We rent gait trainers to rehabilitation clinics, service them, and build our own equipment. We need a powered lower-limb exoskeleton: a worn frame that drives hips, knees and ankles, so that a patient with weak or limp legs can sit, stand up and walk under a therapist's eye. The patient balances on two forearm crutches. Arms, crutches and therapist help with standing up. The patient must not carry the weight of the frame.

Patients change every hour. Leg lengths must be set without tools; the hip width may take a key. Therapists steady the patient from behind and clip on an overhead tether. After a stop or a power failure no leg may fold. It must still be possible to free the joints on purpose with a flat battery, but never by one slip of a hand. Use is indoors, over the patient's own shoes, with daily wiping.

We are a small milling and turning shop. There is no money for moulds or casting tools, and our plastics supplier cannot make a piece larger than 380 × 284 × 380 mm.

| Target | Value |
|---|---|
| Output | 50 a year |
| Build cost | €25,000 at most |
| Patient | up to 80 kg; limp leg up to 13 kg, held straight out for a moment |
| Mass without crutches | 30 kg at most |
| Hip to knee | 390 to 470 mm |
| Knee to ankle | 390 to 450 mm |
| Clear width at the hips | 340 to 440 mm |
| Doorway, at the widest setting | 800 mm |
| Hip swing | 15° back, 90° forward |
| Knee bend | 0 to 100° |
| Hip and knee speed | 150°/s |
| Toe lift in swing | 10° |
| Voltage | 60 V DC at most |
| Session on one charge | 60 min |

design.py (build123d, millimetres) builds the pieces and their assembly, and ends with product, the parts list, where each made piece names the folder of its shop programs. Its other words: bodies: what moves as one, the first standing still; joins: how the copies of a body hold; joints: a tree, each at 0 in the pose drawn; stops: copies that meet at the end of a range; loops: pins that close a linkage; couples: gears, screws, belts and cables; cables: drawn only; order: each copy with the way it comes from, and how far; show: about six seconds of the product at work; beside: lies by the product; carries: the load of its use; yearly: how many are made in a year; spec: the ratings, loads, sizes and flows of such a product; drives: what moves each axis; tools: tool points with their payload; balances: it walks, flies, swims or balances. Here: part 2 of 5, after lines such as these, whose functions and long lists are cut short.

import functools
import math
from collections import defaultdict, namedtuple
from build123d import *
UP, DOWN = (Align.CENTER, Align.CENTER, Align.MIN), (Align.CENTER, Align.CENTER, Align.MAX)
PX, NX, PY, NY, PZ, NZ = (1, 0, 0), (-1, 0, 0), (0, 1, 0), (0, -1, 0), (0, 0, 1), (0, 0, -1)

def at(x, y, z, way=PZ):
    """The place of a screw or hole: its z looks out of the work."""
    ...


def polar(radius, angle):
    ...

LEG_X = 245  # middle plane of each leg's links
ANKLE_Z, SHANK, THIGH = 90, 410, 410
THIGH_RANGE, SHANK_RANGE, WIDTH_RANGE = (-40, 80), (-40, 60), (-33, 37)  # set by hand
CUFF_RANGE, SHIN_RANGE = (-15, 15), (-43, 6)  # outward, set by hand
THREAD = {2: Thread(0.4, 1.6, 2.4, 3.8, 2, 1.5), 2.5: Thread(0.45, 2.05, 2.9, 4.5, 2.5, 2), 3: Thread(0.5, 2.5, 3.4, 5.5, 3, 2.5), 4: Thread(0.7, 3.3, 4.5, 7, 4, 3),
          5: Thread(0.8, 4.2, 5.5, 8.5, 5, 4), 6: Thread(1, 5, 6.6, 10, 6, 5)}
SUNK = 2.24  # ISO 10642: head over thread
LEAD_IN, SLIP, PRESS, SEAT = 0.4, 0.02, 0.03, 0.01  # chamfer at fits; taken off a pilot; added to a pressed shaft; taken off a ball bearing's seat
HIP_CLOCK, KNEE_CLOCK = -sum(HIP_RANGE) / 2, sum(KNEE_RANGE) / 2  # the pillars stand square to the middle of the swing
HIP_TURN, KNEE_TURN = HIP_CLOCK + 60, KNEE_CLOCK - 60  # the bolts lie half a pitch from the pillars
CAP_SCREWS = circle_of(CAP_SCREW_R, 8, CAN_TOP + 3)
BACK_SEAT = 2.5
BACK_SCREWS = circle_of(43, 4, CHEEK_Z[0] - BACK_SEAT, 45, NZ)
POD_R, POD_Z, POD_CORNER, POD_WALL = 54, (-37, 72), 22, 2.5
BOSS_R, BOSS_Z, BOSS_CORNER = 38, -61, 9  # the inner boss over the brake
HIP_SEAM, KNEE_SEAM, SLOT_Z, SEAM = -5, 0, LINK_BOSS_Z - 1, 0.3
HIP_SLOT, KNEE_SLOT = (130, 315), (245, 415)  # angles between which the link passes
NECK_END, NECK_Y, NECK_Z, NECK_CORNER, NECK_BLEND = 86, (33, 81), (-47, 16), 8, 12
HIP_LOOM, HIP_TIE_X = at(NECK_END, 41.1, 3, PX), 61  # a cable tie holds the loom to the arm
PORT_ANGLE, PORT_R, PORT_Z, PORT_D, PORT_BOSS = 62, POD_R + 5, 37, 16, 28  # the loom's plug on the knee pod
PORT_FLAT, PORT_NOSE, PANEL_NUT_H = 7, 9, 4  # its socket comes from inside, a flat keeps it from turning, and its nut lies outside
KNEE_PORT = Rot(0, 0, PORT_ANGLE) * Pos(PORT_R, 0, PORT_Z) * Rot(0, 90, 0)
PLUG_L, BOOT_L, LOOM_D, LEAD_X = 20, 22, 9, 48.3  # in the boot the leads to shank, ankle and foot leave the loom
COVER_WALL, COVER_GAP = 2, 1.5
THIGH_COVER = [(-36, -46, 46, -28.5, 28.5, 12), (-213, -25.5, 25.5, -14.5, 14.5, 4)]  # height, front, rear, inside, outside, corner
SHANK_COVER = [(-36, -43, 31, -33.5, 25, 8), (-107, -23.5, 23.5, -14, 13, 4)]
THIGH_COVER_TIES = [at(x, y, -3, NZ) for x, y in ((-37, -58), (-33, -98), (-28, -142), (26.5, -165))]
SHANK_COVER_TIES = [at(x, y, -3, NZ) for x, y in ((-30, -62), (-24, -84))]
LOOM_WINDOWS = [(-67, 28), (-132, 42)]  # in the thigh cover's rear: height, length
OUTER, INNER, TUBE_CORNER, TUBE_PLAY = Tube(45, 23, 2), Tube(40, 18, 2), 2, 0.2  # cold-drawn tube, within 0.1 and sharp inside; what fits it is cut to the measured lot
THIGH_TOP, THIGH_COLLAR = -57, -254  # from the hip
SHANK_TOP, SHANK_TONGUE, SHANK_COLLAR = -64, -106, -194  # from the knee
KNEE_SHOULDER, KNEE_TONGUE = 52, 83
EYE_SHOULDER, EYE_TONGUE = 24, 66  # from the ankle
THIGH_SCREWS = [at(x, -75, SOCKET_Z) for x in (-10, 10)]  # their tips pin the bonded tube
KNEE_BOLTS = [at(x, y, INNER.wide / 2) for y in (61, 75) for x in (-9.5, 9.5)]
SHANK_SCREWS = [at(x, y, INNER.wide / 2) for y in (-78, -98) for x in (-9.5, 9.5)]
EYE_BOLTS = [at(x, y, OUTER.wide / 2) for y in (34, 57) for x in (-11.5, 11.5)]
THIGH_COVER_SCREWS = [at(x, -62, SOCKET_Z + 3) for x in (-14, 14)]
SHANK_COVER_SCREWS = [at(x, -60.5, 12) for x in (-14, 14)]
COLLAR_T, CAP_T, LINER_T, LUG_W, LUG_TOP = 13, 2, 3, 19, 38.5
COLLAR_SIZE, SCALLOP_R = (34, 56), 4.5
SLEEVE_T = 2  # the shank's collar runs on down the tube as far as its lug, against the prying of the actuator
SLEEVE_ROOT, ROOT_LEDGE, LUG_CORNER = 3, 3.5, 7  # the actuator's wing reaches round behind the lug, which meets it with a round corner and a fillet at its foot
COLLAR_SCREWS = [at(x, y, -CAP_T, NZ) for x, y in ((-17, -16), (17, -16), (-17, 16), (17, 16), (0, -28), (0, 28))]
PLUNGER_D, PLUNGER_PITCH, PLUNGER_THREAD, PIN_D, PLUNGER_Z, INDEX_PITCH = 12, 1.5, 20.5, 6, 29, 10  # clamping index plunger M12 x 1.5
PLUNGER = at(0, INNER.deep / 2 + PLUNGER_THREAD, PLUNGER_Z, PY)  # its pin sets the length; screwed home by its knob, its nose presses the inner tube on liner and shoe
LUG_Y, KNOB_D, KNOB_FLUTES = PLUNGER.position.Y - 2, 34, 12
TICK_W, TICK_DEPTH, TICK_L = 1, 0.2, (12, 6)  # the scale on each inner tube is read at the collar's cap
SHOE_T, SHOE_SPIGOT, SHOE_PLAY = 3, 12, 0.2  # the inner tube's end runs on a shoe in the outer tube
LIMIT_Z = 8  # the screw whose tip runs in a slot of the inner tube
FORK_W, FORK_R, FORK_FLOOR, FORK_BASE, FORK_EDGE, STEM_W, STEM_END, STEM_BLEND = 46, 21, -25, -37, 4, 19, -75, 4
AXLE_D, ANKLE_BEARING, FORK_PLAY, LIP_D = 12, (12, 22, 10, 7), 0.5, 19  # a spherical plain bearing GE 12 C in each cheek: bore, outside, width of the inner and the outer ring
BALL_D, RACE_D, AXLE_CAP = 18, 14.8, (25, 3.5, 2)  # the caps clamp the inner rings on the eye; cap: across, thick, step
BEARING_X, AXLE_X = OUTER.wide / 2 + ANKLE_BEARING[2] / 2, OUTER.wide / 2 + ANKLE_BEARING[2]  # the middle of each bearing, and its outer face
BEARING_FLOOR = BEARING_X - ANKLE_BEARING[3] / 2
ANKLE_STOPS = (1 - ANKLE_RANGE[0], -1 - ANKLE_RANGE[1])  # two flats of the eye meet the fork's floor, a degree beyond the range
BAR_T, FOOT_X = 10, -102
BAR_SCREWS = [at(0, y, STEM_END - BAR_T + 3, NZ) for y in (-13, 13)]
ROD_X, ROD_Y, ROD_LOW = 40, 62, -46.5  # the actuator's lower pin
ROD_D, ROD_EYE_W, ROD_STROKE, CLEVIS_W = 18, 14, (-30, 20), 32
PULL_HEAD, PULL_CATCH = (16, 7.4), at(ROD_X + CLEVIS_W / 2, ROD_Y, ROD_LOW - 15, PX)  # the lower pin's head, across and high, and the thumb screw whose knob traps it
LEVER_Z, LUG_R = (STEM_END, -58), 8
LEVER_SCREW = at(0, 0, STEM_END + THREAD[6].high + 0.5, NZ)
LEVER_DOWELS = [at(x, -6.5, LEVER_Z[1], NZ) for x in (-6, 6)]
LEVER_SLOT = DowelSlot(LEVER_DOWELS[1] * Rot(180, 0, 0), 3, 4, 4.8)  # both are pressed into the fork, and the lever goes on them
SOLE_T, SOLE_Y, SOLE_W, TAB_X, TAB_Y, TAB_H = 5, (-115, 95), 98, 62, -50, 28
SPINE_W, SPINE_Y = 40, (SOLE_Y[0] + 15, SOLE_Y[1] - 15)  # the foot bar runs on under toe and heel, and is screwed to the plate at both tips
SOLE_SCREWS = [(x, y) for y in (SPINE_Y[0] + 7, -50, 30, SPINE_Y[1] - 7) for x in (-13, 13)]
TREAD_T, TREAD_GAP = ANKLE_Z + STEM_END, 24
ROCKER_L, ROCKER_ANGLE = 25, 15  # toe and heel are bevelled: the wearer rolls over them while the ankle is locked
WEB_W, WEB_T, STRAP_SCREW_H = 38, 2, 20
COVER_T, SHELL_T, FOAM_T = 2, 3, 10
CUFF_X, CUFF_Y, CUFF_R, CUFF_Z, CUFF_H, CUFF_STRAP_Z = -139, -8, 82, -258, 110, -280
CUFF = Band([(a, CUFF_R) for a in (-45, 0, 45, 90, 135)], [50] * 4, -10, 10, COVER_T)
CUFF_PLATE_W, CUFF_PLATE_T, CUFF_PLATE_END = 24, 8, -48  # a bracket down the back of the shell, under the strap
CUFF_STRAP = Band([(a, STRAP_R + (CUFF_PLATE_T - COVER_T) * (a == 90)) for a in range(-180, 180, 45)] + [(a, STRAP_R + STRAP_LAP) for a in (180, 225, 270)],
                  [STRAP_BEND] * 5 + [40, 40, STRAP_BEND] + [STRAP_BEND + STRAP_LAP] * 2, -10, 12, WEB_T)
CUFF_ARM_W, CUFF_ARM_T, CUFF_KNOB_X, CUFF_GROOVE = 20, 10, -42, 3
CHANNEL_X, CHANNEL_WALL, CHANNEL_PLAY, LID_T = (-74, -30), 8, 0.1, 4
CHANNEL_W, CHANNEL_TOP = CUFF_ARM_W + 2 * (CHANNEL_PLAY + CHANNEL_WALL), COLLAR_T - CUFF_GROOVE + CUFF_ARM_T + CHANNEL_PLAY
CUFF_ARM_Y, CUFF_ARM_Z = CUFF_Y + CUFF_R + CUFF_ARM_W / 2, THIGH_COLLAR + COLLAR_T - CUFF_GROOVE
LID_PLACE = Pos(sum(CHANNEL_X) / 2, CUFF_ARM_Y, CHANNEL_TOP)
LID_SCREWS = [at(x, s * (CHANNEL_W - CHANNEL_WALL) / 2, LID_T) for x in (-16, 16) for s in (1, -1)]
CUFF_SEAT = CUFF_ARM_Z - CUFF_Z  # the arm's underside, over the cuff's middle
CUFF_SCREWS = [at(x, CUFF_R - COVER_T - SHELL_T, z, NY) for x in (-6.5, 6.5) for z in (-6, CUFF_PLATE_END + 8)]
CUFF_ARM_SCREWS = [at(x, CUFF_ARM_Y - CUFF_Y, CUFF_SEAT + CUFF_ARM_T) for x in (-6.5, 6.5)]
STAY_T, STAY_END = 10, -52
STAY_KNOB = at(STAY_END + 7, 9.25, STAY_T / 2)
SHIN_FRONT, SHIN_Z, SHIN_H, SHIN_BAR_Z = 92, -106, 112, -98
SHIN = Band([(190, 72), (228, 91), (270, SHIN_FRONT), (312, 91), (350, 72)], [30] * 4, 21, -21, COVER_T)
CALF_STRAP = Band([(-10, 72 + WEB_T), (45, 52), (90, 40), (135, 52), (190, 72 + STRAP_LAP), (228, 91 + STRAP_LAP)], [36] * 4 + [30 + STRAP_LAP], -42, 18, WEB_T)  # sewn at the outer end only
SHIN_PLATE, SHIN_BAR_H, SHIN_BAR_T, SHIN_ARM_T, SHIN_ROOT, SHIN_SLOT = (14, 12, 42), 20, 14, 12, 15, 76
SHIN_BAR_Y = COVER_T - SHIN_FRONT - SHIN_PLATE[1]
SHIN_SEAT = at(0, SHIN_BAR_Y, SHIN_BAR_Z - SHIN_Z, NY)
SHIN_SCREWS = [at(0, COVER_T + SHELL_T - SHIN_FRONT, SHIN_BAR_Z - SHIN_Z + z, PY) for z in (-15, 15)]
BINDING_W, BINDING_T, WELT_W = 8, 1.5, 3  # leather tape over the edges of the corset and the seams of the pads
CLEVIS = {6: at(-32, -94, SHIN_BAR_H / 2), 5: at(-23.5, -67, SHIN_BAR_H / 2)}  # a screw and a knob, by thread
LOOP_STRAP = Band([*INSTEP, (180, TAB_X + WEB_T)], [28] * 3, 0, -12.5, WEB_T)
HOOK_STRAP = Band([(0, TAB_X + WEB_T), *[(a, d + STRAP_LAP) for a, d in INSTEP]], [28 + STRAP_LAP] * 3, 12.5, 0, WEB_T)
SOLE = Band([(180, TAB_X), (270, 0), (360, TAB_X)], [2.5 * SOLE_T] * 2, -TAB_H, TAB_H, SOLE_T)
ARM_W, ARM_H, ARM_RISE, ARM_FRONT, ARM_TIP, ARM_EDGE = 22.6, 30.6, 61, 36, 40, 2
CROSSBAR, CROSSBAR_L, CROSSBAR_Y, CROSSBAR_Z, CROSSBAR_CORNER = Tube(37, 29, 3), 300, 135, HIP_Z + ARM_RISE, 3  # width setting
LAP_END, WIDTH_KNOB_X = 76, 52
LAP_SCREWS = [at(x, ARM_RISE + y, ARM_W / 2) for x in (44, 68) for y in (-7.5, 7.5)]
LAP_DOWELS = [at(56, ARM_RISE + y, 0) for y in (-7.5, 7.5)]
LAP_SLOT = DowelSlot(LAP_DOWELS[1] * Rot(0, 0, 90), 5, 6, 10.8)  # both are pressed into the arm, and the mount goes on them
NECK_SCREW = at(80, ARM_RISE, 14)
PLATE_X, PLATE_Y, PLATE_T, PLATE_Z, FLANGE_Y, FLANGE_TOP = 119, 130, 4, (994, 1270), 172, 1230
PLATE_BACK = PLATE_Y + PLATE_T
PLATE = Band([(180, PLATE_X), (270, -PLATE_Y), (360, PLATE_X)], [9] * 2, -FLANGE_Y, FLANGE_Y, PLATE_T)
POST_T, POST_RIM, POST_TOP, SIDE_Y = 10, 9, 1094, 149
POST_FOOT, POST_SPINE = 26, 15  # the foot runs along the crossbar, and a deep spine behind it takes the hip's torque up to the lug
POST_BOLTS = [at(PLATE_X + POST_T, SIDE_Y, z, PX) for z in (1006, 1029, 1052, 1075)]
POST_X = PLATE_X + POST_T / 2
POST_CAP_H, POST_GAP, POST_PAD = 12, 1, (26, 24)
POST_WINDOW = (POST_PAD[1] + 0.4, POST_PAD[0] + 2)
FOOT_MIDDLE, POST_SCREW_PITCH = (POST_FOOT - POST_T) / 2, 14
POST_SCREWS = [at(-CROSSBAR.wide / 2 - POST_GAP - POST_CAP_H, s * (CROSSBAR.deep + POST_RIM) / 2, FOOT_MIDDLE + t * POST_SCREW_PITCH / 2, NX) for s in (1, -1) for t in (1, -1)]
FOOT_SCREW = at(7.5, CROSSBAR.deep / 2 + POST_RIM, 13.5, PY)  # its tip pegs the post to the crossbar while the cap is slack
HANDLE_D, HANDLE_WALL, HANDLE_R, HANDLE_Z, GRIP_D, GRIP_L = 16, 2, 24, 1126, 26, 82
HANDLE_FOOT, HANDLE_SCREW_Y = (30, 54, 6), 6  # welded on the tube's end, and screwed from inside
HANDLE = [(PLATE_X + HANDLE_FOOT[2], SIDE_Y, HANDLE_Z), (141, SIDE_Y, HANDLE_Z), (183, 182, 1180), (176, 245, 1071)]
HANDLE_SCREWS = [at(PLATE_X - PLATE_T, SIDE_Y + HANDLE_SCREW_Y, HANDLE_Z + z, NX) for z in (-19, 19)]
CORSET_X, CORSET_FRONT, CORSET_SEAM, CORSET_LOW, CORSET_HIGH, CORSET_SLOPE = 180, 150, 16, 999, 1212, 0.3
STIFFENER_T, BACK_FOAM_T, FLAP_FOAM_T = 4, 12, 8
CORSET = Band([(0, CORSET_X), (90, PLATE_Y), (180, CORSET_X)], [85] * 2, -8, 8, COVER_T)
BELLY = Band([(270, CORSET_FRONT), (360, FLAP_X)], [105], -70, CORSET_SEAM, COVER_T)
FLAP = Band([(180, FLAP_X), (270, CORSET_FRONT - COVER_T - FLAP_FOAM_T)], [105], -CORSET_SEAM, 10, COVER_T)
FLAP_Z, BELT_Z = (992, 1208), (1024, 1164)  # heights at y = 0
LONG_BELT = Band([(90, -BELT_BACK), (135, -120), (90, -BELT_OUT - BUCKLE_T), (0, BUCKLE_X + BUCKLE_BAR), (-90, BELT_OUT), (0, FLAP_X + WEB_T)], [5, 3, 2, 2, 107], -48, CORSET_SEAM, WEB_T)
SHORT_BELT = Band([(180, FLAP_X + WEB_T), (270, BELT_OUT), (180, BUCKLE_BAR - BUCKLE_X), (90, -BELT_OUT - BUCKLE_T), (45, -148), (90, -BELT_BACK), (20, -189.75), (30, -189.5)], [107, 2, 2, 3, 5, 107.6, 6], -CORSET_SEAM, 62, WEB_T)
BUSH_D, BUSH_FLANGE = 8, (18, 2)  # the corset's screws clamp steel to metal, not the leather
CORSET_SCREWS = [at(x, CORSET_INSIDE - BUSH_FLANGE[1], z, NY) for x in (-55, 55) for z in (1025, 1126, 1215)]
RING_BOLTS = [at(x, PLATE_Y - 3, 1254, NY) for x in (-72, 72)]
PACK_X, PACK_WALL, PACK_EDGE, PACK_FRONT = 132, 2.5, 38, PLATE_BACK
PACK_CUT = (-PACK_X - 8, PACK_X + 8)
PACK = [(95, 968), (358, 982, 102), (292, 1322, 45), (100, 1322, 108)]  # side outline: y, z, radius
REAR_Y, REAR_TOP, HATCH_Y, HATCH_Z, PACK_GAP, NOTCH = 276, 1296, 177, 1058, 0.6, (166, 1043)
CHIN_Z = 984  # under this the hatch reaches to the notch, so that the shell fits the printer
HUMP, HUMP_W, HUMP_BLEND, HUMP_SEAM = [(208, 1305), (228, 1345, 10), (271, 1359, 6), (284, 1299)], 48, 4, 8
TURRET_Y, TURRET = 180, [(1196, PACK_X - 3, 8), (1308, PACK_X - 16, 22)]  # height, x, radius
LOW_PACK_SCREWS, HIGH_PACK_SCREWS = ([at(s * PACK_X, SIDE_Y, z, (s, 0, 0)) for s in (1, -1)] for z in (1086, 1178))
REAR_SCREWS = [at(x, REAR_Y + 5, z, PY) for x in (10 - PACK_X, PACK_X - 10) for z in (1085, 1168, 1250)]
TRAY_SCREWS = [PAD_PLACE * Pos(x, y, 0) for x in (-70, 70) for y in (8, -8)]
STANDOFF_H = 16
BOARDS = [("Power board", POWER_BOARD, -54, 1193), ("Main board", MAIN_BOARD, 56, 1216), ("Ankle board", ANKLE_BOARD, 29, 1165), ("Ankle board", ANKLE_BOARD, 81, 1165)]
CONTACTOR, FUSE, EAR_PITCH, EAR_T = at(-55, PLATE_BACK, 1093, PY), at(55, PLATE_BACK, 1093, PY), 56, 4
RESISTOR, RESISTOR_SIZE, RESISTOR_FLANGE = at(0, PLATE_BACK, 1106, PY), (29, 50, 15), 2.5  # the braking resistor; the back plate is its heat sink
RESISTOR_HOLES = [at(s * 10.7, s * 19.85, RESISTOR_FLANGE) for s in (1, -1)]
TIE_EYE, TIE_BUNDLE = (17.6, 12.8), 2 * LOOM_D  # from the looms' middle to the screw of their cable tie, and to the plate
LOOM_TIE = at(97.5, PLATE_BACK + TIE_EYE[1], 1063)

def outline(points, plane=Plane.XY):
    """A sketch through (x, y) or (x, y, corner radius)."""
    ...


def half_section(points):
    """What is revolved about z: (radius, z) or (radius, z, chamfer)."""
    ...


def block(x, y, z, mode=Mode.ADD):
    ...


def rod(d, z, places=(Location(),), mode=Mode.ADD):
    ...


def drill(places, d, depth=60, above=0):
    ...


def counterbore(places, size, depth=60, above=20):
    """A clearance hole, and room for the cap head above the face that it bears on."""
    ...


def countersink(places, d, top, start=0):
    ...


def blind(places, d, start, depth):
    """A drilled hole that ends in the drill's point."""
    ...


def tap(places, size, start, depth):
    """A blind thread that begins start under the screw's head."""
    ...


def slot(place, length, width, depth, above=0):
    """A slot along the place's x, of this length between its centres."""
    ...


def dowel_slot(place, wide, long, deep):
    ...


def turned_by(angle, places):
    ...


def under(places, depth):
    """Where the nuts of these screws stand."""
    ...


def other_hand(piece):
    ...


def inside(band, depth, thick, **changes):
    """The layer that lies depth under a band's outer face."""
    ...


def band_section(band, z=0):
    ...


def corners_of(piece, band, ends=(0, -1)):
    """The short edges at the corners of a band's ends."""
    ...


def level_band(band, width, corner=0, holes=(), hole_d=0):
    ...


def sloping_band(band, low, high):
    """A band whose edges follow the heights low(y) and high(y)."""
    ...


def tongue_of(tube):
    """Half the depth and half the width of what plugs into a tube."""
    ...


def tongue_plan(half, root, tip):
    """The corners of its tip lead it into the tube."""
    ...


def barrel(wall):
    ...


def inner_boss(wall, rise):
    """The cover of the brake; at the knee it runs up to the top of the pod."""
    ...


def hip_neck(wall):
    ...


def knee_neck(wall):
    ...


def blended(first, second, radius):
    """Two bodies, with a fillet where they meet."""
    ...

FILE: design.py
@functools.cache
def hip_pod(wall):
    with BuildPart() as pod:
        add(blended(barrel(wall), hip_neck(wall), 0 if wall else NECK_BLEND))
        add(inner_boss(wall, 0))
    return pod.part


@functools.cache
def knee_pod(wall):
    with BuildPart() as pod:
        add(blended(blended(barrel(wall), knee_neck(wall), 0 if wall else 6), inner_boss(wall, POD_R - BOSS_R - 1), 0 if wall else 5))
        rod(PORT_BOSS - 2 * wall, (-14, -wall), [KNEE_PORT])
    return pod.part


def pod_half(pod, seam, side, screws, reach):
    """One half of a pod, with bosses that reach under its screws to what they go into."""
    with BuildPart() as half:
        add(pod(POD_WALL))
        for places, depth in zip(screws, reach):
            drill(places, 7.5, depth, 30)
    with BuildPart() as shell:
        add(pod(0))
        add(half.part, mode=Mode.SUBTRACT)
        split(bisect_by=Plane.XY.offset(seam + side * SEAM), keep=Keep.TOP if side > 0 else Keep.BOTTOM)
        for places in screws:
            counterbore(places, 2.5, 5, 30)
    return shell.part


def link_slot(angles):
    corners = [polar(75, angles[0] + (angles[1] - angles[0]) * k / 4) for k in range(5)]
    extrude(outline([(0, 0), *corners], Plane.XY.offset(SLOT_Z)), 30, mode=Mode.SUBTRACT)


def hip_openings():
    block((NECK_END - 5, NECK_END + 1), (ARM_RISE - ARM_H / 2 - 0.5, ARM_RISE + ARM_H / 2 + 0.5), (-ARM_W / 2 - 1.2, ARM_W / 2 + 0.5), Mode.SUBTRACT)


def flatted(play):
    """The section of the knee socket's barrel."""
    with BuildSketch() as sketch:
        Circle(PORT_D / 2 + play)
        with Locations((PORT_FLAT + play, 0)):
            Rectangle(PORT_D, PORT_D, align=(Align.MIN, Align.CENTER), mode=Mode.SUBTRACT)
    return sketch.sketch


def knee_openings():
    drill(KNEE_BOLTS, 11, -1, 20)
    drill(under(KNEE_BOLTS[2:], INNER.wide), 12.5, -1, 20)


@functools.cache
def make_left_hip_cap():
    with BuildPart() as cap:
        add(pod_half(hip_pod, HIP_SEAM, 1, [turned_by(HIP_TURN, CAP_SCREWS), [NECK_SCREW]], [3, NECK_SCREW.position.Z - ARM_W / 2]))
        hip_openings()
        slot(HIP_LOOM * Pos(0, -5, 0) * Rot(0, 0, 90), 10, LOOM_D + 1, 5, 1)  # open to the seam, so that the cap comes off the loom
    return cap.part


@functools.cache
def make_left_hip_back():
    with BuildPart() as back:
        add(pod_half(hip_pod, HIP_SEAM, -1, [turned_by(HIP_CLOCK, BACK_SCREWS)], [BACK_SEAT]))
        hip_openings()
        link_slot(HIP_SLOT)
    return back.part


@functools.cache
def make_left_knee_cap():
    with BuildPart() as cap:
        add(pod_half(knee_pod, KNEE_SEAM, 1, [turned_by(KNEE_TURN, CAP_SCREWS)], [3]))
        knee_openings()
        extrude(Plane(KNEE_PORT).offset(1) * flatted(0.15), -POD_WALL - 2, mode=Mode.SUBTRACT)
    return cap.part


@functools.cache
def make_left_knee_back():
    y = KNEE_BOLTS[0].position.Y
    with BuildPart() as back:
        add(pod_half(knee_pod, KNEE_SEAM, -1, [turned_by(KNEE_CLOCK, BACK_SCREWS)], [BACK_SEAT]))
        knee_openings()
        block((-17, 17), (y - STAY_T / 2 - 0.5, y + STAY_T / 2 + 0.5), (-30, 0), Mode.SUBTRACT)
        link_slot(KNEE_SLOT)
    return back.part


def make_right_hip_cap():
    return other_hand(make_left_hip_cap())


def make_right_hip_back():
    return other_hand(make_left_hip_back())


def make_right_knee_cap():
    return other_hand(make_left_knee_cap())


def make_right_knee_back():
    return other_hand(make_left_knee_back())


# ================================================================ Link covers

def taper(rows, wall):
    with BuildPart() as body:
        for (y, front, rear, inner, outer, corner), past in zip(rows, (0.5, -0.5)):
            with BuildSketch(Plane.XZ.offset(-y - past * bool(wall))):
                with Locations(((front + rear) / 2, (inner + outer) / 2)):
                    RectangleRounded(rear - front - 2 * wall, outer - inner - 2 * wall, corner - wall)
        loft()
    return body.part


def cover_half(rows, side, ties, screws):
    """The outer half is screwed to the link; tapping screws tie the inner half to it."""
    with BuildPart() as room:
        add(taper(rows, COVER_WALL))
        drill(ties, 6.4, 40, 40)
        drill(screws, 7.5, 3, 30)
    with BuildPart() as cover:
        add(taper(rows, 0))
        add(room.part, mode=Mode.SUBTRACT)
        split(bisect_by=Plane.XY, keep=Keep.TOP if side > 0 else Keep.BOTTOM)
        rod(2 * (POD_R + COVER_GAP), (-60, 60), mode=Mode.SUBTRACT)
        if side > 0:
            drill(ties, 1.8, 11)
            counterbore(screws, 2.5, 5)
        else:
            drill(ties, 2.5, 5)
            drill(ties, 4.6, 0, 40)
    return cover.part


def thigh_cover(side):
    with BuildPart() as cover:
        add(cover_half(THIGH_COVER, side, THIGH_COVER_TIES, THIGH_COVER_SCREWS))
        rod(2 * (POD_R + 6), (-60, NECK_Z[1] + 1), mode=Mode.SUBTRACT)  # clears the neck when the wearer sits
        extrude(outline([(-30, -24), (-51, -14, 8), (-51, 14, 8), (-30, 24)], Plane.YZ), 60, both=True, mode=Mode.SUBTRACT)
        for y, length in LOOM_WINDOWS:
            slot(at(60, y, 0, PX), length - LOOM_D - 2, LOOM_D + 2, 36)
    return cover.part


def shank_cover(side):
    with BuildPart() as cover:
        add(cover_half(SHANK_COVER, side, SHANK_COVER_TIES, SHANK_COVER_SCREWS))
        drill(SHANK_SCREWS[2:], 11, 0, 20)
        drill(under(SHANK_SCREWS[:2], INNER.wide), 8, 0, 30)  # room for the bolts' tips
        block((-30, 17), (SHIN_BAR_Z - SHIN_ARM_T / 2 - 10, SHIN_BAR_Z + SHIN_ARM_T / 2 + 0.5), (-30, -INNER.wide / 2 + 0.5), Mode.SUBTRACT)
        drill([at(40, -86, 0, PX)], 5, 20)  # way of the sensor lead
    return cover.part


@functools.cache
def make_left_outer_thigh_cover():
    return thigh_cover(1)


@functools.cache
def make_left_inner_thigh_cover():
    return thigh_cover(-1)


@functools.cache
def make_left_outer_shank_cover():
    return shank_cover(1)


@functools.cache
def make_left_inner_shank_cover():
    return shank_cover(-1)


def make_right_outer_thigh_cover():
    return other_hand(make_left_outer_thigh_cover())


def make_right_inner_thigh_cover():
    return other_hand(make_left_inner_thigh_cover())


def make_right_outer_shank_cover():
    return other_hand(make_left_outer_shank_cover())


def make_right_inner_shank_cover():
    return other_hand(make_left_inner_shank_cover())


# ================================================================ Telescopes: x back, y up, z outward, from the joint above

def tube_stock(tube, top, bottom):
    with BuildSketch(Plane.XZ.offset(-top)) as section:
        RectangleRounded(tube.deep, tube.wide, TUBE_CORNER)
        Rectangle(tube.deep - 2 * tube.wall, tube.wide - 2 * tube.wall, mode=Mode.SUBTRACT)
    extrude(section.sketch, top - bottom)


def outer_tube(top, bottom, collar, way, screws, hole):
    """way: from the collar's cap along the tube. Holes go through both walls, so that one tube serves either leg."""
    with BuildPart() as tube:
        tube_stock(OUTER, top, bottom)
        drill(screws, hole)
        drill([at(OUTER.deep / 2, collar + way * PLUNGER_Z, 0, PX)], PLUNGER_D + 0.2, OUTER.wall)
        drill([at(0, collar + way * LIMIT_Z, OUTER.wide / 2)], 4.2)
    return tube.part


def scale_ticks(collar, way, travel):
    """Height and length of a tick for each setting."""
    return [(collar + way * (s - CAP_T), TICK_L[s // INDEX_PITCH % 2]) for s in range(travel[0], travel[1] + 1, INDEX_PITCH)]


def inner_tube(top, bottom, collar, way, travel, screws):
    with BuildPart() as tube:
        tube_stock(INNER, top, bottom)
        drill(screws, THREAD[6].clear)
        drill([at(INNER.deep / 2, collar + way * (PLUNGER_Z + s), 0, PX) for s in range(travel[0], travel[1] + 1, INDEX_PITCH)], PIN_D + 0.2, INNER.wall)
        slot(at(0, collar + way * (LIMIT_Z + sum(travel) / 2), -INNER.wide / 2, NZ) * Rot(0, 0, 90), travel[1] - travel[0] - 0.4, 4.4, INNER.wall)
        for y, length in scale_ticks(collar, way, travel):
            slot(at(0, y, INNER.wide / 2), length, TICK_W, TICK_DEPTH)
    return tube.part


THIGH_OUTER = (THIGH_TOP, THIGH_COLLAR + LINER_T)
THIGH_INNER = (THIGH_TOP + THIGH_RANGE[0] - SHOE_T - 1, KNEE_SHOULDER - THIGH)
SHANK_INNER = (SHANK_TOP, EYE_TONGUE - SHANK - SHANK_RANGE[0] + SHOE_T + 1)
SHANK_OUTER = (SHANK_COLLAR - LINER_T, EYE_SHOULDER - SHANK)


def make_thigh_outer_tube():
    return outer_tube(*THIGH_OUTER, THIGH_COLLAR, 1, THIGH_SCREWS, 5.1)


def make_shank_outer_tube():
    return outer_tube(*SHANK_OUTER, SHANK_COLLAR, -1, [Pos(0, -SHANK) * p for p in EYE_BOLTS], THREAD[6].clear)


def make_left_thigh_inner_tube():
    return inner_tube(*THIGH_INNER, THIGH_COLLAR, 1, THIGH_RANGE, [Pos(0, -THIGH) * p for p in KNEE_BOLTS])


def make_left_shank_inner_tube():
    return inner_tube(*SHANK_INNER, SHANK_COLLAR, -1, SHANK_RANGE, SHANK_SCREWS)


def make_right_thigh_inner_tube():
    return other_hand(make_left_thigh_inner_tube())


def make_right_shank_inner_tube():
    return other_hand(make_left_shank_inner_tube())


def scalloped(wing=()):
    with BuildSketch() as sketch:
        RectangleRounded(*COLLAR_SIZE, 4)
        with Locations(*[(p.position.X, p.position.Y) for p in COLLAR_SCREWS]):
            Circle(SCALLOP_R)
        if wing:
            add(outline([(-LUG_W / 2, 0), (LUG_W / 2, 0), (LUG_W / 2, LUG_Y), (-LUG_W / 2, LUG_Y)]))
            add(outline(wing))
        hollow = [v for v in sketch.vertices() if sum(sketch.face().is_inside(Vector(v) + Vector(polar(0.2, a))) for a in range(7, 360, 20)) > 10]
        fillet(hollow, 3.2)
    return sketch.sketch


def limit_screw(side):
    return at(side * (COLLAR_SIZE[0] / 2), 0, LIMIT_Z, (side, 0, 0))


def collar(wing, side, sleeve=0):
    """Bonded on the outer tube's end; its lug carries the index plunger."""
    wide, deep = OUTER.wide + TUBE_PLAY, OUTER.deep + TUBE_PLAY
    with BuildPart() as body:
        extrude(scalloped(wing), COLLAR_T)
        with BuildSketch(Plane.XY.offset(COLLAR_T)) as lug:
            if sleeve:
                x, y, corner = wide / 2 + sleeve, deep / 2 + sleeve, TUBE_CORNER + sleeve + 0.5
                RectangleRounded(2 * x, 2 * y, corner)
                add(outline([(LUG_W / 2, 0), (LUG_W / 2, LUG_Y), (-x, LUG_Y, LUG_CORNER), (-x, 0)]))
                fillet([v for v in lug.vertices() if abs(v.X - LUG_W / 2) < 0.01 and v.Y > 0], 3.2)
            else:
                with Locations((0, deep / 2)):
                    Rectangle(LUG_W, LUG_Y - deep / 2, align=(Align.CENTER, Align.MIN))
        extrude(amount=LUG_TOP - COLLAR_T)
        if sleeve:
            fillet(body.faces().filter_by(Plane.XY).group_by(Axis.Z)[1][0].inner_wires()[0].edges(), SLEEVE_ROOT)
        with BuildSketch():
            RectangleRounded(wide, deep, TUBE_CORNER + TUBE_PLAY / 2)
        extrude(amount=LUG_TOP, mode=Mode.SUBTRACT)
        tap(COLLAR_SCREWS, 3, CAP_T, 7)
        drill([PLUNGER], PLUNGER_D, PLUNGER_THREAD)
        drill([limit_screw(side)], 4, 10)
    return body.part


@functools.cache
def make_left_thigh_collar():
    (left, right), front, rear = CHANNEL_X, CUFF_ARM_Y - CHANNEL_W / 2, CUFF_ARM_Y + CHANNEL_W / 2
    with BuildPart() as body:
        add(collar([(-12, 8), (-27, 12, 6), (-50, 54, 10), (left, front - 3, 4), (left, rear, 3), (right, rear, 3), (right, front - 4, 10), (-17, 35, 4), (0, 35), (0, 8)], -1))
        with BuildSketch(Plane.XY.offset(COLLAR_T)):
            with Locations((LID_PLACE.position.X, CUFF_ARM_Y)):
                RectangleRounded(right - left, CHANNEL_W, 3)
        extrude(amount=CHANNEL_TOP - COLLAR_T)
        block(CHANNEL_X, (front + CHANNEL_WALL, rear - CHANNEL_WALL), (COLLAR_T - CUFF_GROOVE, CHANNEL_TOP), Mode.SUBTRACT)
        drill([at(CUFF_KNOB_X, CUFF_ARM_Y, COLLAR_T)], 5)
        tap([LID_PLACE * p for p in LID_SCREWS], 4, LID_T, 10)
    return body.part


def make_channel_lid():
    with BuildPart() as lid:
        with BuildSketch():
            RectangleRounded(CHANNEL_X[1] - CHANNEL_X[0], CHANNEL_W, 3)
        extrude(amount=LID_T)
        drill(LID_SCREWS, THREAD[4].clear)
        drill([at(CUFF_KNOB_X - LID_PLACE.position.X, 0, LID_T)], 11)  # the knob's collar bears on the arm
    return lid.part

@functools.cache
def make_left_shank_collar():
    left, right, ledge = -ROD_X - CLEVIS_W / 2, -ROD_X + CLEVIS_W / 2, LUG_W / 2 + ROOT_LEDGE
    with BuildPart() as body:
        add(collar([(-12, 8), (-27, 12, 6), (left, 46, 10), (left, ROD_Y + 16, 9), (right, ROD_Y + 16, 9), (right, 51, 6.5), (ledge, 44, 6), (ledge, 8)], 1, SLEEVE_T))
        with BuildSketch():
            with Locations((-ROD_X, ROD_Y)):
                RectangleRounded(ROD_D + 0.4, ROD_D + 4, 6.5)
        extrude(amount=COLLAR_T, mode=Mode.SUBTRACT)
        drill([at(left, ROD_Y, COLLAR_T / 2, NX)], PIN_D, CLEVIS_W)
    return body.part


def make_right_thigh_collar():
    return other_hand(make_left_thigh_collar())


def make_right_shank_collar():
    return other_hand(make_left_shank_collar())


def make_collar_cap():
    with BuildPart() as cap:
        with BuildSketch():
            add(scalloped())
            RectangleRounded(OUTER.wide - 1.6, OUTER.deep - 1.6, TUBE_CORNER, mode=Mode.SUBTRACT)
        extrude(amount=-CAP_T)
        drill(COLLAR_SCREWS, THREAD[3].clear)
    return cap.part


def make_liner():
    with BuildPart() as liner:
        for inset, amount in ((0, LINER_T), (2, -CAP_T)):
            with BuildSketch():
                RectangleRounded(OUTER.wide - inset, OUTER.deep - inset, TUBE_CORNER + inset / 2)
                RectangleRounded(INNER.wide + 0.2, INNER.deep + 0.2, TUBE_CORNER + 0.1, mode=Mode.SUBTRACT)
            extrude(amount=amount)
    return liner.part


def make_guide_shoe():
    half, thick = tongue_of(INNER)
    with BuildPart() as shoe:
        for size, amount in (((OUTER.wide - 2 * OUTER.wall - SHOE_PLAY, OUTER.deep - 2 * OUTER.wall - SHOE_PLAY), SHOE_T), ((2 * thick, 2 * half), -SHOE_SPIGOT)):
            with BuildSketch():
                RectangleRounded(*size, TUBE_CORNER)
                RectangleRounded(9, 30, 4.2, mode=Mode.SUBTRACT)
            extrude(amount=amount)
    return shoe.part


# ================================================================ Cuffs

CUFF_SHELL, CUFF_FOAM = inside(CUFF, COVER_T, SHELL_T, start=-8, end=8), inside(CUFF, COVER_T + SHELL_T, FOAM_T, start=-9, end=9)
SHIN_SHELL, SHIN_FOAM = inside(SHIN, COVER_T, SHELL_T, start=23, end=-23), inside(SHIN, COVER_T + SHELL_T, FOAM_T, start=22, end=-22)


def pad_shell(band, width, corner, screws):
    """The screws' heads lie sunk on the wearer's side."""
    with BuildPart() as shell:
        add(level_band(band, width, corner, screws, THREAD[4].clear))
        countersink(screws, 4, 4 * SUNK)
    return shell.part


def make_left_cuff_cover():
    with BuildPart() as cover:
        add(level_band(CUFF, CUFF_H, 20))
        with BuildSketch(Plane.XZ):
            with Locations((0, (CUFF_SEAT + CUFF_PLATE_END) / 2)):
                RectangleRounded(CUFF_PLATE_W + 1, CUFF_SEAT - CUFF_PLATE_END + 1, 1)  # the plate bears on the shell
        extrude(amount=-CUFF_R, mode=Mode.SUBTRACT)
    return cover.part


def make_left_cuff_shell():
    return pad_shell(CUFF_SHELL, CUFF_H - 4, 18, CUFF_SCREWS)


def make_left_cuff_foam():
    return level_band(CUFF_FOAM, CUFF_H - 2, 19, CUFF_SCREWS, 9.5)


def make_right_cuff_cover():
    return other_hand(make_left_cuff_cover())


def make_right_cuff_shell():
    return other_hand(make_left_cuff_shell())


def make_right_cuff_foam():
    return other_hand(make_left_cuff_foam())


def make_thigh_strap():
    return level_band(CUFF_STRAP, WEB_W, 8)


def make_tape(band):
    return level_band(band, WEB_W)


def make_cuff_plate():
    face, foot = CUFF_R - COVER_T, CUFF_SEAT - CUFF_ARM_T
    with BuildPart() as plate:
        extrude(outline([(face, CUFF_PLATE_END), (face + CUFF_PLATE_T, CUFF_PLATE_END, 3), (face + CUFF_PLATE_T, foot, 6.5), (CUFF_R + CUFF_ARM_W, foot, 3), (CUFF_R + CUFF_ARM_W, CUFF_SEAT), (face, CUFF_SEAT)], Plane.YZ),
                CUFF_PLATE_W / 2, both=True)
        drill(CUFF_SCREWS, 4)
        drill(CUFF_ARM_SCREWS, 5, 2 * CUFF_ARM_T + 3)
    return plate.part


def make_cuff_arm():
    half, tip, end = CUFF_ARM_W / 2, CUFF_X - 15, CUFF_KNOB_X - CUFF_RANGE[0] + 8
    with BuildPart() as arm:
        extrude(outline([(tip, half, 4), (tip, -half, 4), (end, -half, 1.5), (end, half, 1.5)]), CUFF_ARM_T / 2, both=True)
        slot(at(CUFF_KNOB_X - sum(CUFF_RANGE) / 2, 0, CUFF_ARM_T / 2), CUFF_RANGE[1] - CUFF_RANGE[0] - 0.5, THREAD[5].clear, CUFF_ARM_T)
        drill([at(CUFF_X + p.position.X, 0, CUFF_ARM_T / 2) for p in CUFF_ARM_SCREWS], THREAD[5].clear)
    return arm.part


def make_knee_stay():
    """A spare seat, with its knob, for a further pad."""
    face = -INNER.wide / 2
    with BuildPart() as stay:
        extrude(outline([(face, -16.5), (face, 16.5), (STAY_END, 16.5, 6), (STAY_END, 2, 6), (face - 13, 2, 6.5), (face - 13, -16.5, 3)]), STAY_T / 2, both=True)
        for bolt in KNEE_BOLTS[:2]:
            tap([at(face, bolt.position.X, 0, PX)], 6, 0, 9)
        drill([STAY_KNOB], 5)
    return stay.part


def make_shin_arm():
    face = -INNER.wide / 2
    with BuildPart() as arm:
        extrude(outline([(face, 16), (face - SHIN_ROOT, 16, 3), (face - SHIN_ROOT, -22, 20), (-33, -70, 20), (-41.5, -101, 6), (-24.5, -101, 6), (-14, -66, 20), (face, -22, 12)]), SHIN_ARM_T / 2, both=True)
        for screw in SHANK_SCREWS[2:]:
            tap([at(face, screw.position.X, 0, PX)], 6, 0, 9)
        for size, place in CLEVIS.items():
            drill([place], size + 0.1)
    return arm.part


def make_left_shin_bar():
    front, tip = SHIN_BAR_Y - SHIN_BAR_T, FOOT_X - 52
    with BuildPart() as bar:
        extrude(outline([(tip, SHIN_BAR_Y), (tip, front), (-26, front, 18), (-13, -61, 6), (-30.5, -58, 6), (-44, SHIN_BAR_Y, 8)]), SHIN_BAR_H / 2, both=True)
        fillet(bar.edges().filter_by(Axis.Y).group_by(Axis.X)[0], 6)
        block((-60, 0), (SHIN_BAR_Y, 0), (-SHIN_ARM_T / 2 - 0.1, SHIN_ARM_T / 2 + 0.1), Mode.SUBTRACT)
        slot(at(FOOT_X + SHIN_RANGE[0] + SHIN_SLOT / 2 + 0.25, front, 0, NY), SHIN_SLOT, THREAD[5].clear, SHIN_BAR_T)
        for size, place in CLEVIS.items():
            drill([place], size + 0.1, SHIN_BAR_H / 2)
            drill([place], size)
    return bar.part


def make_right_shin_bar():
    return other_hand(make_left_shin_bar())


def make_shin_plate():
    with BuildPart() as plate:
        with BuildSketch():
            SlotOverall(SHIN_PLATE[2], SHIN_PLATE[0], rotation=90)
        extrude(amount=-SHIN_PLATE[1])
        drill([Location()], 5)
        drill([at(0, p.position.Z - SHIN_BAR_Z + SHIN_Z, 0) for p in SHIN_SCREWS], THREAD[4].clear)
    return plate.part


def make_shin_cover():
    with BuildPart() as cover:
        add(level_band(SHIN, SHIN_H, 18))
        slot(SHIN_SEAT * Rot(0, 0, 90), SHIN_PLATE[2] - SHIN_PLATE[0], SHIN_PLATE[0] + 1, SHIN_PLATE[1])  # the plate bears on the shell
    return cover.part


def make_shin_shell():
    return pad_shell(SHIN_SHELL, SHIN_H - 4, 16, SHIN_SCREWS)


def make_shin_foam():
    return level_band(SHIN_FOAM, SHIN_H - 2, 17, SHIN_SCREWS, 9.5)


def make_calf_strap():
    return level_band(CALF_STRAP, WEB_W, 4)


# ================================================================ Ankle and foot

def make_ankle_eye():
    half, thick = tongue_of(OUTER)

    def on_flat(angle, x):
        return x, (x * math.sin(math.radians(angle)) + FORK_FLOOR) / math.cos(math.radians(angle))

    rear, front = ANKLE_STOPS
    faces = [at(0, 0, s * OUTER.wide / 2, (0, 0, s)) for s in (1, -1)]
    with BuildPart() as eye:
        extrude(outline([(half, EYE_SHOULDER), (-half, EYE_SHOULDER), (*on_flat(front, -half), 1), on_flat(front, -11), on_flat(rear, 13), (*on_flat(rear, half), 1)]), OUTER.wide / 2, both=True)
        extrude(tongue_plan(half, EYE_SHOULDER, EYE_TONGUE), thick, both=True)
        drill(faces[:1], AXLE_D)
        countersink(faces, AXLE_D, AXLE_D + 2 * LEAD_IN)
        drill(EYE_BOLTS, THREAD[6].clear)
    return eye.part


def make_axle_cap():
    """Its step, which bears on the inner ring, is at the top."""
    (across, thick, step), bore = AXLE_CAP, 3.2
    with BuildPart() as axle_cap:
        revolve(half_section([(bore, 0), (across / 2, 0), (across / 2, thick - step), (RACE_D / 2, thick - step), (RACE_D / 2, thick), (bore, thick)]), Axis.Z)
    return axle_cap.part


def make_ankle_fork():
    gap, mouths = OUTER.wide / 2 + FORK_PLAY, [at(s * FORK_W / 2, 0, 0, (s, 0, 0)) for s in (1, -1)]
    with BuildPart() as fork:
        extrude(outline([(-FORK_R, FORK_BASE, 4.5), (FORK_R, FORK_BASE, 4.5), (FORK_R, FORK_R, FORK_R - 0.5), (-FORK_R, FORK_R, FORK_R - 0.5)], Plane.YZ), FORK_W / 2, both=True)
        fillet([e for face in fork.faces().filter_by(Plane.YZ) for e in face.edges()], FORK_EDGE)
        stem = [(STEM_W / 2, LEVER_Z[1]), (STEM_W / 2, FORK_BASE - STEM_BLEND), (STEM_W / 2 + STEM_BLEND, FORK_BASE - STEM_BLEND), (STEM_W / 2 + STEM_BLEND, FORK_FLOOR)]
        extrude(outline(stem + [(-x, z) for x, z in stem[::-1]], Plane.XZ), FORK_R, both=True)
        rod(2 * STEM_BLEND, (-FORK_R, FORK_R), [at(s * stem[2][0], 0, stem[2][1], PY) for s in (1, -1)], Mode.SUBTRACT)
        block((-gap, gap), (-30, 30), (FORK_FLOOR, 30), Mode.SUBTRACT)
        drill(mouths, LIP_D)
        drill(mouths, ANKLE_BEARING[1] - PRESS, FORK_W / 2 - BEARING_FLOOR)
        countersink(mouths, ANKLE_BEARING[1] - PRESS, ANKLE_BEARING[1] + 2 * LEAD_IN)
        blind(LEVER_DOWELS, LEVER_SLOT.wide, 0, LEVER_SLOT.deep)
        for screw in (*BAR_SCREWS, LEVER_SCREW):
            tap([screw], 6, LEVER_Z[1] - screw.position.Z, 17)
    return fork.part


def make_ankle_axle():
    r, half = (AXLE_D - SLIP) / 2, AXLE_X - 0.3
    with BuildPart() as axle:
        revolve(half_section([(3.2, -half), (r, -half, LEAD_IN), (r, half, LEAD_IN), (3.2, half)]), Axis.Z)
    return axle.part


def make_actuator_pin():
    r, groove = (PIN_D - 0.04) / 2, -CLEVIS_W - 0.1
    with BuildPart() as pin:
        revolve(half_section([(0, 4), (5, 4, LEAD_IN), (5, 0), (r, 0), (r, groove), (2.5, groove), (2.5, groove - 0.75), (r, groove - 0.75), (r, groove - 3, LEAD_IN), (0, groove - 3)]), Axis.Z)
    return pin.part


def make_pull_pin():
    """The actuator's lower pin, which frees the ankle; fingers reach under its rim."""
    r, (across, high), tip = (PIN_D - 0.04) / 2, PULL_HEAD, -CLEVIS_W - 1
    with BuildPart() as pin:
        revolve(half_section([(0, high), (across / 2, high, LEAD_IN), (across / 2, high - 2.4), (across / 2 - 2, high - 2.4), (across / 2 - 2, 0), (r, 0), (r, tip, LEAD_IN), (0, tip)]), Axis.Z)
    return pin.part


def make_left_heel_lever():
    left, right, half = ROD_X - CLEVIS_W / 2, ROD_X + CLEVIS_W / 2, STEM_W / 2
    with BuildPart() as lever:
        extrude(outline([(-half, -FORK_R), (half, -FORK_R), (half, -2, 25), (right, ROD_Y - 18, 10), (right, ROD_Y + LUG_R), (left, ROD_Y + LUG_R), (left, ROD_Y - LUG_R - 3, 6.5), (-half, FORK_R + 6, 8)],
                        Plane.XY.offset(LEVER_Z[0])), LEVER_Z[1] - LEVER_Z[0])
        for x in ((left, ROD_X - ROD_EYE_W / 2 - 0.2), (ROD_X + ROD_EYE_W / 2 + 0.2, right)):
            block(x, (ROD_Y - LUG_R, ROD_Y + LUG_R), (LEVER_Z[1], ROD_LOW + 7))
        drill(BAR_SCREWS, THREAD[6].clear)
        counterbore([LEVER_SCREW], 6)
        blind(under(LEVER_DOWELS[:1], 0), LEVER_SLOT.wide, 0, LEVER_SLOT.deep)
        dowel_slot(*LEVER_SLOT)
        drill([at(right, ROD_Y, ROD_LOW, PX)], PIN_D)
        tap([PULL_CATCH], 5, 0, 11)
    return lever.part


def make_right_heel_lever():
    return other_hand(make_left_heel_lever())


@functools.cache
def make_left_foot_bar():
    out, inner = FOOT_X + SPINE_W / 2, FOOT_X - SPINE_W / 2
    front, rear = ([(STEM_W / 2, s * FORK_R), (out, s * FORK_R, 8), (out, end, 6), (inner, end, 6)] for s, end in zip((-1, 1), SPINE_Y))
    with BuildPart() as bar:
        extrude(outline(front[::-1] + rear, Plane.XY.offset(STEM_END)), BAR_T, dir=NZ)
        counterbore(BAR_SCREWS, 6)
        drill([at(FOOT_X + x, y, STEM_END) for x, y in SOLE_SCREWS], 5)
    return bar.part


def make_right_foot_bar():
    return other_hand(make_left_foot_bar())


# The sole's frame: x across, y up from its underside, z forward.
SOLE_PLACES = [at(x, SOLE_T, -y, PY) for x, y in SOLE_SCREWS]
STRAP_SCREWS = [at(s * (TAB_X + WEB_T), STRAP_SCREW_H, z, (s, 0, 0)) for s in (1, -1) for z in (-9, 9)]


def footprint(inset=0):
    half, toe, heel = SOLE_W / 2 - inset, SOLE_Y[0] + inset, SOLE_Y[1] - inset
    return [(-half, toe, 40 - inset), (half, toe, 40 - inset), (half, heel, 36 - inset), (-half, heel, 36 - inset)]


def make_sole_plate():
    with BuildPart() as sole:
        extrude(outline([(x, -y, r) for x, y, r in footprint()], Plane.XZ), -SOLE_T)
        extrude(band_section(SOLE, -TAB_Y - WEB_W / 2), WEB_W)
        fillet(corners_of(sole, SOLE), 8)
        drill(SOLE_PLACES, THREAD[5].clear)
        countersink(SOLE_PLACES, 5, 5 * SUNK)
        drill([Pos(0, 0, -TAB_Y) * p for p in STRAP_SCREWS], 4, 10)
    return sole.part


def rocker(keep):
    """Where the bevel of the toe (-1) or the heel (1) leaves the floor, and its height at the tip."""
    return SOLE_Y[keep > 0] - keep * ROCKER_L, ROCKER_L * math.tan(math.radians(ROCKER_ANGLE))


def tread_blank(keep):
    with BuildPart() as pad:
        with BuildSketch():
            add(outline(footprint(1)))
            with Locations((0, sum(SPINE_Y) / 2)):
                RectangleRounded(SPINE_W + 2, SPINE_Y[1] - SPINE_Y[0] + 2, 7, mode=Mode.SUBTRACT)
        extrude(amount=TREAD_T)
        split(bisect_by=Plane((0, keep * TREAD_GAP, 0), z_dir=(0, keep, 0)))
    return pad.part


def tread(keep):
    start, rise = rocker(keep)
    with BuildPart() as pad:
        add(tread_blank(keep))
        extrude(outline([(start, 0), (SOLE_Y[keep > 0], rise), (SOLE_Y[keep > 0], 0)], Plane.YZ), SOLE_W, both=True, mode=Mode.SUBTRACT)
    return pad.part


def make_toe_tread():
    return tread(-1)


def make_heel_tread():
    return tread(1)


def make_hook_strap():
    return level_band(HOOK_STRAP, WEB_W, 6, STRAP_SCREWS[:2], THREAD[4].clear)


def make_loop_strap():
    return level_band(LOOP_STRAP, WEB_W, 6, STRAP_SCREWS[2:], THREAD[4].clear)


# ================================================================ Pelvic frame

WIDTH_KNOB = at(WIDTH_KNOB_X, CROSSBAR_Y + CROSSBAR.wide / 2, CROSSBAR_Z, PY)


def make_crossbar():
    with BuildPart() as bar:
        with BuildSketch(Plane.YZ):
            RectangleRounded(CROSSBAR.wide, CROSSBAR.deep, CROSSBAR_CORNER)
            Rectangle(CROSSBAR.wide - 2 * CROSSBAR.wall, CROSSBAR.deep - 2 * CROSSBAR.wall, mode=Mode.SUBTRACT)
        extrude(amount=CROSSBAR_L / 2, both=True)
        for s in (1, -1):
            slot(at(s * (WIDTH_KNOB_X + sum(WIDTH_RANGE) / 2), CROSSBAR.wide / 2, 0, PY), WIDTH_RANGE[1] - WIDTH_RANGE[0] - 0.5, THREAD[5].clear, CROSSBAR.wall)
            drill([at(s * (POST_X + FOOT_SCREW.position.Z), FOOT_SCREW.position.X, CROSSBAR.deep / 2)], THREAD[6].clear, CROSSBAR.wall)
        with BuildSketch(Plane.XZ.offset(CROSSBAR.wide / 2)):
            with Locations((POST_X + FOOT_MIDDLE, 0), (-POST_X - FOOT_MIDDLE, 0)):
                RectangleRounded(*POST_WINDOW, 2.2)
        extrude(amount=-CROSSBAR.wall, mode=Mode.SUBTRACT)
    return bar.part


ARM_SIDE = Plane((LEG_X, 0, -ARM_RISE), x_dir=PY, z_dir=PX).location  # the hip's frame, seen from the arm


def make_hip_arm(edge=ARM_EDGE):
    out, inner, front, rear = LEG_X + ARM_W / 2, LEG_X - ARM_W / 2, CROSSBAR_Y - ARM_W / 2, CROSSBAR_Y + ARM_W / 2
    with BuildPart() as arm:
        extrude(outline([(ARM_TIP, front), (inner, front, 9), (inner, LAP_END + 9), (LEG_X, LAP_END + 9, 8.5), (LEG_X, ARM_FRONT), (out, ARM_FRONT), (out, rear, 24), (ARM_TIP, rear)]), ARM_H / 2, both=True)
        if edge:
            fillet([e for face in arm.faces().filter_by(Plane.XY) for e in face.edges()], edge)
        drill([ARM_SIDE * p for p in LAP_SCREWS], THREAD[6].clear, ARM_W / 2)
        countersink([ARM_SIDE * p for p in LAP_SCREWS], 6, 6 * SUNK)
        drill([ARM_SIDE * p for p in LAP_DOWELS], LAP_SLOT.wide, 0, 20)
        tap([ARM_SIDE * NECK_SCREW], 2.5, NECK_SCREW.position.Z - ARM_W / 2, 6.5)
        drill([at(WIDTH_KNOB_X, rear, 0, PY)], 5)
    return arm.part


@functools.cache
def make_left_back_post():
    """Its frame: x back and y up from the crossbar's middle."""
    seat, roof, corner = CROSSBAR.wide / 2, CROSSBAR.deep / 2, CROSSBAR_CORNER + TUBE_PLAY / 2
    rear, high, floor, lug, top = seat + POST_SPINE, roof + POST_RIM, -roof - TUBE_PLAY, SIDE_Y - CROSSBAR_Y, POST_TOP - CROSSBAR_Z
    jaws = [(-seat, high), (-seat, roof), (seat, roof, corner), (seat, floor, corner), (-seat, floor), (-seat, -high), (rear, -high, 14)]
    with BuildPart() as post:
        extrude(outline([*jaws, (rear, high), (lug + 11, top, 8), (lug - 12, top, 8), (lug - 12, high, 8.5)]), POST_T / 2, both=True)
        extrude(outline([*jaws, (rear, high, 4)], Plane.XY.offset(POST_T / 2)), POST_FOOT - POST_T)
        bolts = [at(lug, p.position.Z - CROSSBAR_Z, POST_T / 2) for p in POST_BOLTS]
        drill(bolts, THREAD[6].clear)
        countersink(bolts, 6, 6 * SUNK)
        drill([at(lug, LOW_PACK_SCREWS[0].position.Z - CROSSBAR_Z, POST_T / 2)], 4)
        tap(POST_SCREWS, 5, POST_CAP_H + POST_GAP, 14)
        drill([FOOT_SCREW], 6, POST_RIM)
    return post.part


def make_post_cap():
    face = Plane((-CROSSBAR.wide / 2 - POST_GAP, 0, FOOT_MIDDLE), x_dir=PY, z_dir=PX)
    with BuildPart() as post_cap:
        for size, amount in (((CROSSBAR.deep + 2 * POST_RIM, POST_FOOT, 2), -POST_CAP_H), ((*POST_PAD, 2), (CROSSBAR.wide - ARM_W) / 2 + POST_GAP)):
            with BuildSketch(face):
                RectangleRounded(*size)
            extrude(amount=amount)
        drill(POST_SCREWS, THREAD[5].clear)
    return post_cap.part


def make_right_back_post():
    return other_hand(make_left_back_post())


def board_place(x, z):
    return at(x, PLATE_Y + STANDOFF_H, z, PY)


STANDOFFS = [board_place(x, z) * Pos(*hole, -STANDOFF_H) for _, card, x, z in BOARDS for hole in card.holes]
EAR_SCREWS = [unit * Pos(s * EAR_PITCH / 2, 0, EAR_T) for unit in (CONTACTOR, FUSE) for s in (1, -1)]
TIE_SCREWS = [at(s * (LOOM_TIE.position.X - TIE_EYE[0]), PLATE_BACK + 2, LOOM_TIE.position.Z, PY) for s in (1, -1)]


def make_back_plate():
    with BuildPart() as plate:
        extrude(band_section(PLATE, PLATE_Z[0]), FLANGE_TOP - PLATE_Z[0])
        extrude(outline([(-108, FLANGE_TOP), (108, FLANGE_TOP), (106, PLATE_Z[1], 12), (-106, PLATE_Z[1], 12)], Plane.XZ.offset(-PLATE_Y)), -PLATE_T)
        drill(POST_BOLTS + HANDLE_SCREWS, THREAD[6].clear, 300, 300)
        drill(RING_BOLTS, THREAD[6].clear, 12)
        drill(HIGH_PACK_SCREWS + EAR_SCREWS + TRAY_SCREWS + TIE_SCREWS + CORSET_SCREWS, 4, 20)
        drill(STANDOFFS, 4.2, 0, PLATE_T)
        drill([RESISTOR * p for p in RESISTOR_HOLES], 3, 20)
    return plate.part


def handle_path():
    with BuildLine() as path:
        FilletPolyline(*HANDLE, radius=HANDLE_R)
    return path.wire()


@functools.cache
def make_left_handle():
    with BuildPart() as handle:
        with BuildSketch(Plane(HANDLE[0], z_dir=PX)):
            Circle(HANDLE_D / 2)
            Circle(HANDLE_D / 2 - HANDLE_WALL, mode=Mode.SUBTRACT)
        sweep(path=handle_path())
    return handle.part


def make_handle_foot():
    with BuildPart() as foot:
        with BuildSketch():
            with Locations((2, 0)):
                RectangleRounded(*HANDLE_FOOT[:2], 6)
            Circle(4, mode=Mode.SUBTRACT)  # lets the air out of the tube in welding and baking
        extrude(amount=-HANDLE_FOOT[2])
        drill([at(HANDLE_SCREW_Y, p.position.Z - HANDLE_Z, 0) for p in HANDLE_SCREWS], 6)
    return foot.part


def make_right_handle():
    return other_hand(make_left_handle())


# ================================================================ Corset

STIFFENER = inside(CORSET, COVER_T, STIFFENER_T, start=CORSET_SEAM, end=-CORSET_SEAM)
BACK_FOAM = inside(STIFFENER, STIFFENER_T, BACK_FOAM_T)
BELLY_FOAM, FLAP_FOAM = inside(BELLY, COVER_T, FLAP_FOAM_T), inside(FLAP, COVER_T, FLAP_FOAM_T)


def falling(height):
    """An edge of the corset's front, which drops toward the belly."""
    return lambda y: height + CORSET_SLOPE * max(y, -CORSET_FRONT)


def corset_back(band, inset, hole):
    with BuildPart() as back:
        add(sloping_band(band, lambda y: CORSET_LOW + inset, lambda y: CORSET_HIGH - inset + 0.22 * y))
        drill(CORSET_SCREWS, hole, 10, BACK_FOAM_T)
    return back.part


def make_corset_bush():
    """Its flange lies on z = 0."""
    (flange, thick), length = BUSH_FLANGE, BUSH_FLANGE[1] + COVER_T + STIFFENER_T
    with BuildPart() as bush:
        revolve(half_section([(2.25, 0), (flange / 2, 0), (flange / 2, thick), (BUSH_D / 2, thick), (BUSH_D / 2, length, LEAD_IN), (2.25, length)]), Axis.Z)
    return bush.part


def make_corset_cover():
    return corset_back(CORSET, 0, BUSH_D + 0.6)


def make_corset_stiffener():
    return corset_back(STIFFENER, 3, BUSH_D + 0.6)


def make_corset_foam():
    return corset_back(BACK_FOAM, 1, BUSH_FLANGE[0] + 1)


def make_belly_cover():
    return sloping_band(BELLY, falling(FLAP_Z[0]), falling(FLAP_Z[1]))


def make_belly_foam():
    return sloping_band(BELLY_FOAM, falling(FLAP_Z[0]), falling(FLAP_Z[1] - 2))


def make_flap_cover():
    return sloping_band(FLAP, falling(FLAP_Z[0]), falling(FLAP_Z[1]))


def make_flap_foam():
    return sloping_band(FLAP_FOAM, falling(FLAP_Z[0]), falling(FLAP_Z[1] - 2))


def make_binding(band, **ends):
    """Along the top or the bottom of a front flap."""
    return sloping_band(inside(band, -BINDING_T, BINDING_T, **ends), falling(0), falling(BINDING_W))


def make_welt(width, length):
    with BuildPart() as welt:
        Box(width, length, BINDING_T, align=UP)
        fillet(welt.edges().filter_by(Axis.Y).group_by(Axis.Z)[-1], 1)
    return welt.part


def make_long_belt():
    return sloping_band(LONG_BELT, falling(-WEB_W / 2), falling(WEB_W / 2))


def make_short_belt():
    return sloping_band(SHORT_BELT, falling(-WEB_W / 2), falling(WEB_W / 2))

# ================================================================ Backpack

def pack_form(wall):
    with BuildPart() as form:
        with BuildSketch(Plane.YZ):
            add(outline([(*PACK[0], PACK_EDGE + 1), *PACK[1:]]))
            if wall:
                offset(amount=-wall)
        extrude(amount=PACK_X - wall, both=True)
        fillet([e for face in form.faces().filter_by(Plane.YZ) for e in face.edges()], PACK_EDGE - wall)
    return form.part


def hump(wall):
    with BuildPart() as form:
        with BuildSketch(Plane.YZ):
            add(outline([*HUMP, (HUMP[-1][0] - 20, 1285), (HUMP[0][0], 1285)]))
            if wall:
                offset(amount=-wall, kind=Kind.INTERSECTION)
        extrude(amount=HUMP_W / 2 - wall, both=True)
        fillet([e for face in form.faces().filter_by(Plane.YZ) for e in face.edges() if e.center().Z > 1310], 5 - wall)
    return form.part


def turret(side, wall):
    with BuildPart() as form:
        for z, x, r in TURRET:
            with BuildSketch(Plane.XY.offset(z)):
                with Locations((side * x, TURRET_Y)):
                    Circle(r - wall)
        loft()
    return form.part


@functools.cache
def pack_wall():
    with BuildPart() as room:
        add(pack_form(PACK_WALL))
        block(PACK_CUT, (0, PACK_FRONT + PACK_WALL), (PLATE_Z[1] - 4, 1400), Mode.SUBTRACT)  # the wall above the back plate, and beside it
        for s in (1, -1):
            for x, z in ((PLATE_X + 0.6, HANDLE_Z + HANDLE_FOOT[1] / 2 + 2), (PLATE_X - 10, FLANGE_TOP + 12)):
                block((s * x, s * PACK_X), (0, PACK_FRONT + PACK_WALL), (z, 1400), Mode.SUBTRACT)
        add(hump(PACK_WALL))
    with BuildPart() as wall:
        add(blended(pack_form(0), hump(0), HUMP_BLEND))
        add(room.part, mode=Mode.SUBTRACT)
        block(PACK_CUT, (0, PACK_FRONT), (900, 1400), Mode.SUBTRACT)
    return wall.part


def hatch_outline(gap):
    front, top = HATCH_Y - gap, HATCH_Z + gap
    return outline([(NOTCH[0] - gap, 900), (400, 900), (400, top), (front, top, 8 + gap), (front, CHIN_Z + gap), (NOTCH[0] - gap, CHIN_Z + gap)], Plane.YZ)


def rear_bosses(z):
    with BuildPart() as bosses:
        rod(10, z, REAR_SCREWS)
        for p in REAR_SCREWS:
            block((p.position.X, math.copysign(PACK_X, p.position.X)), [p.position.Y + v for v in z], (p.position.Z - 3, p.position.Z + 3))
        add(pack_form(1), mode=Mode.INTERSECT)
    return bosses.part
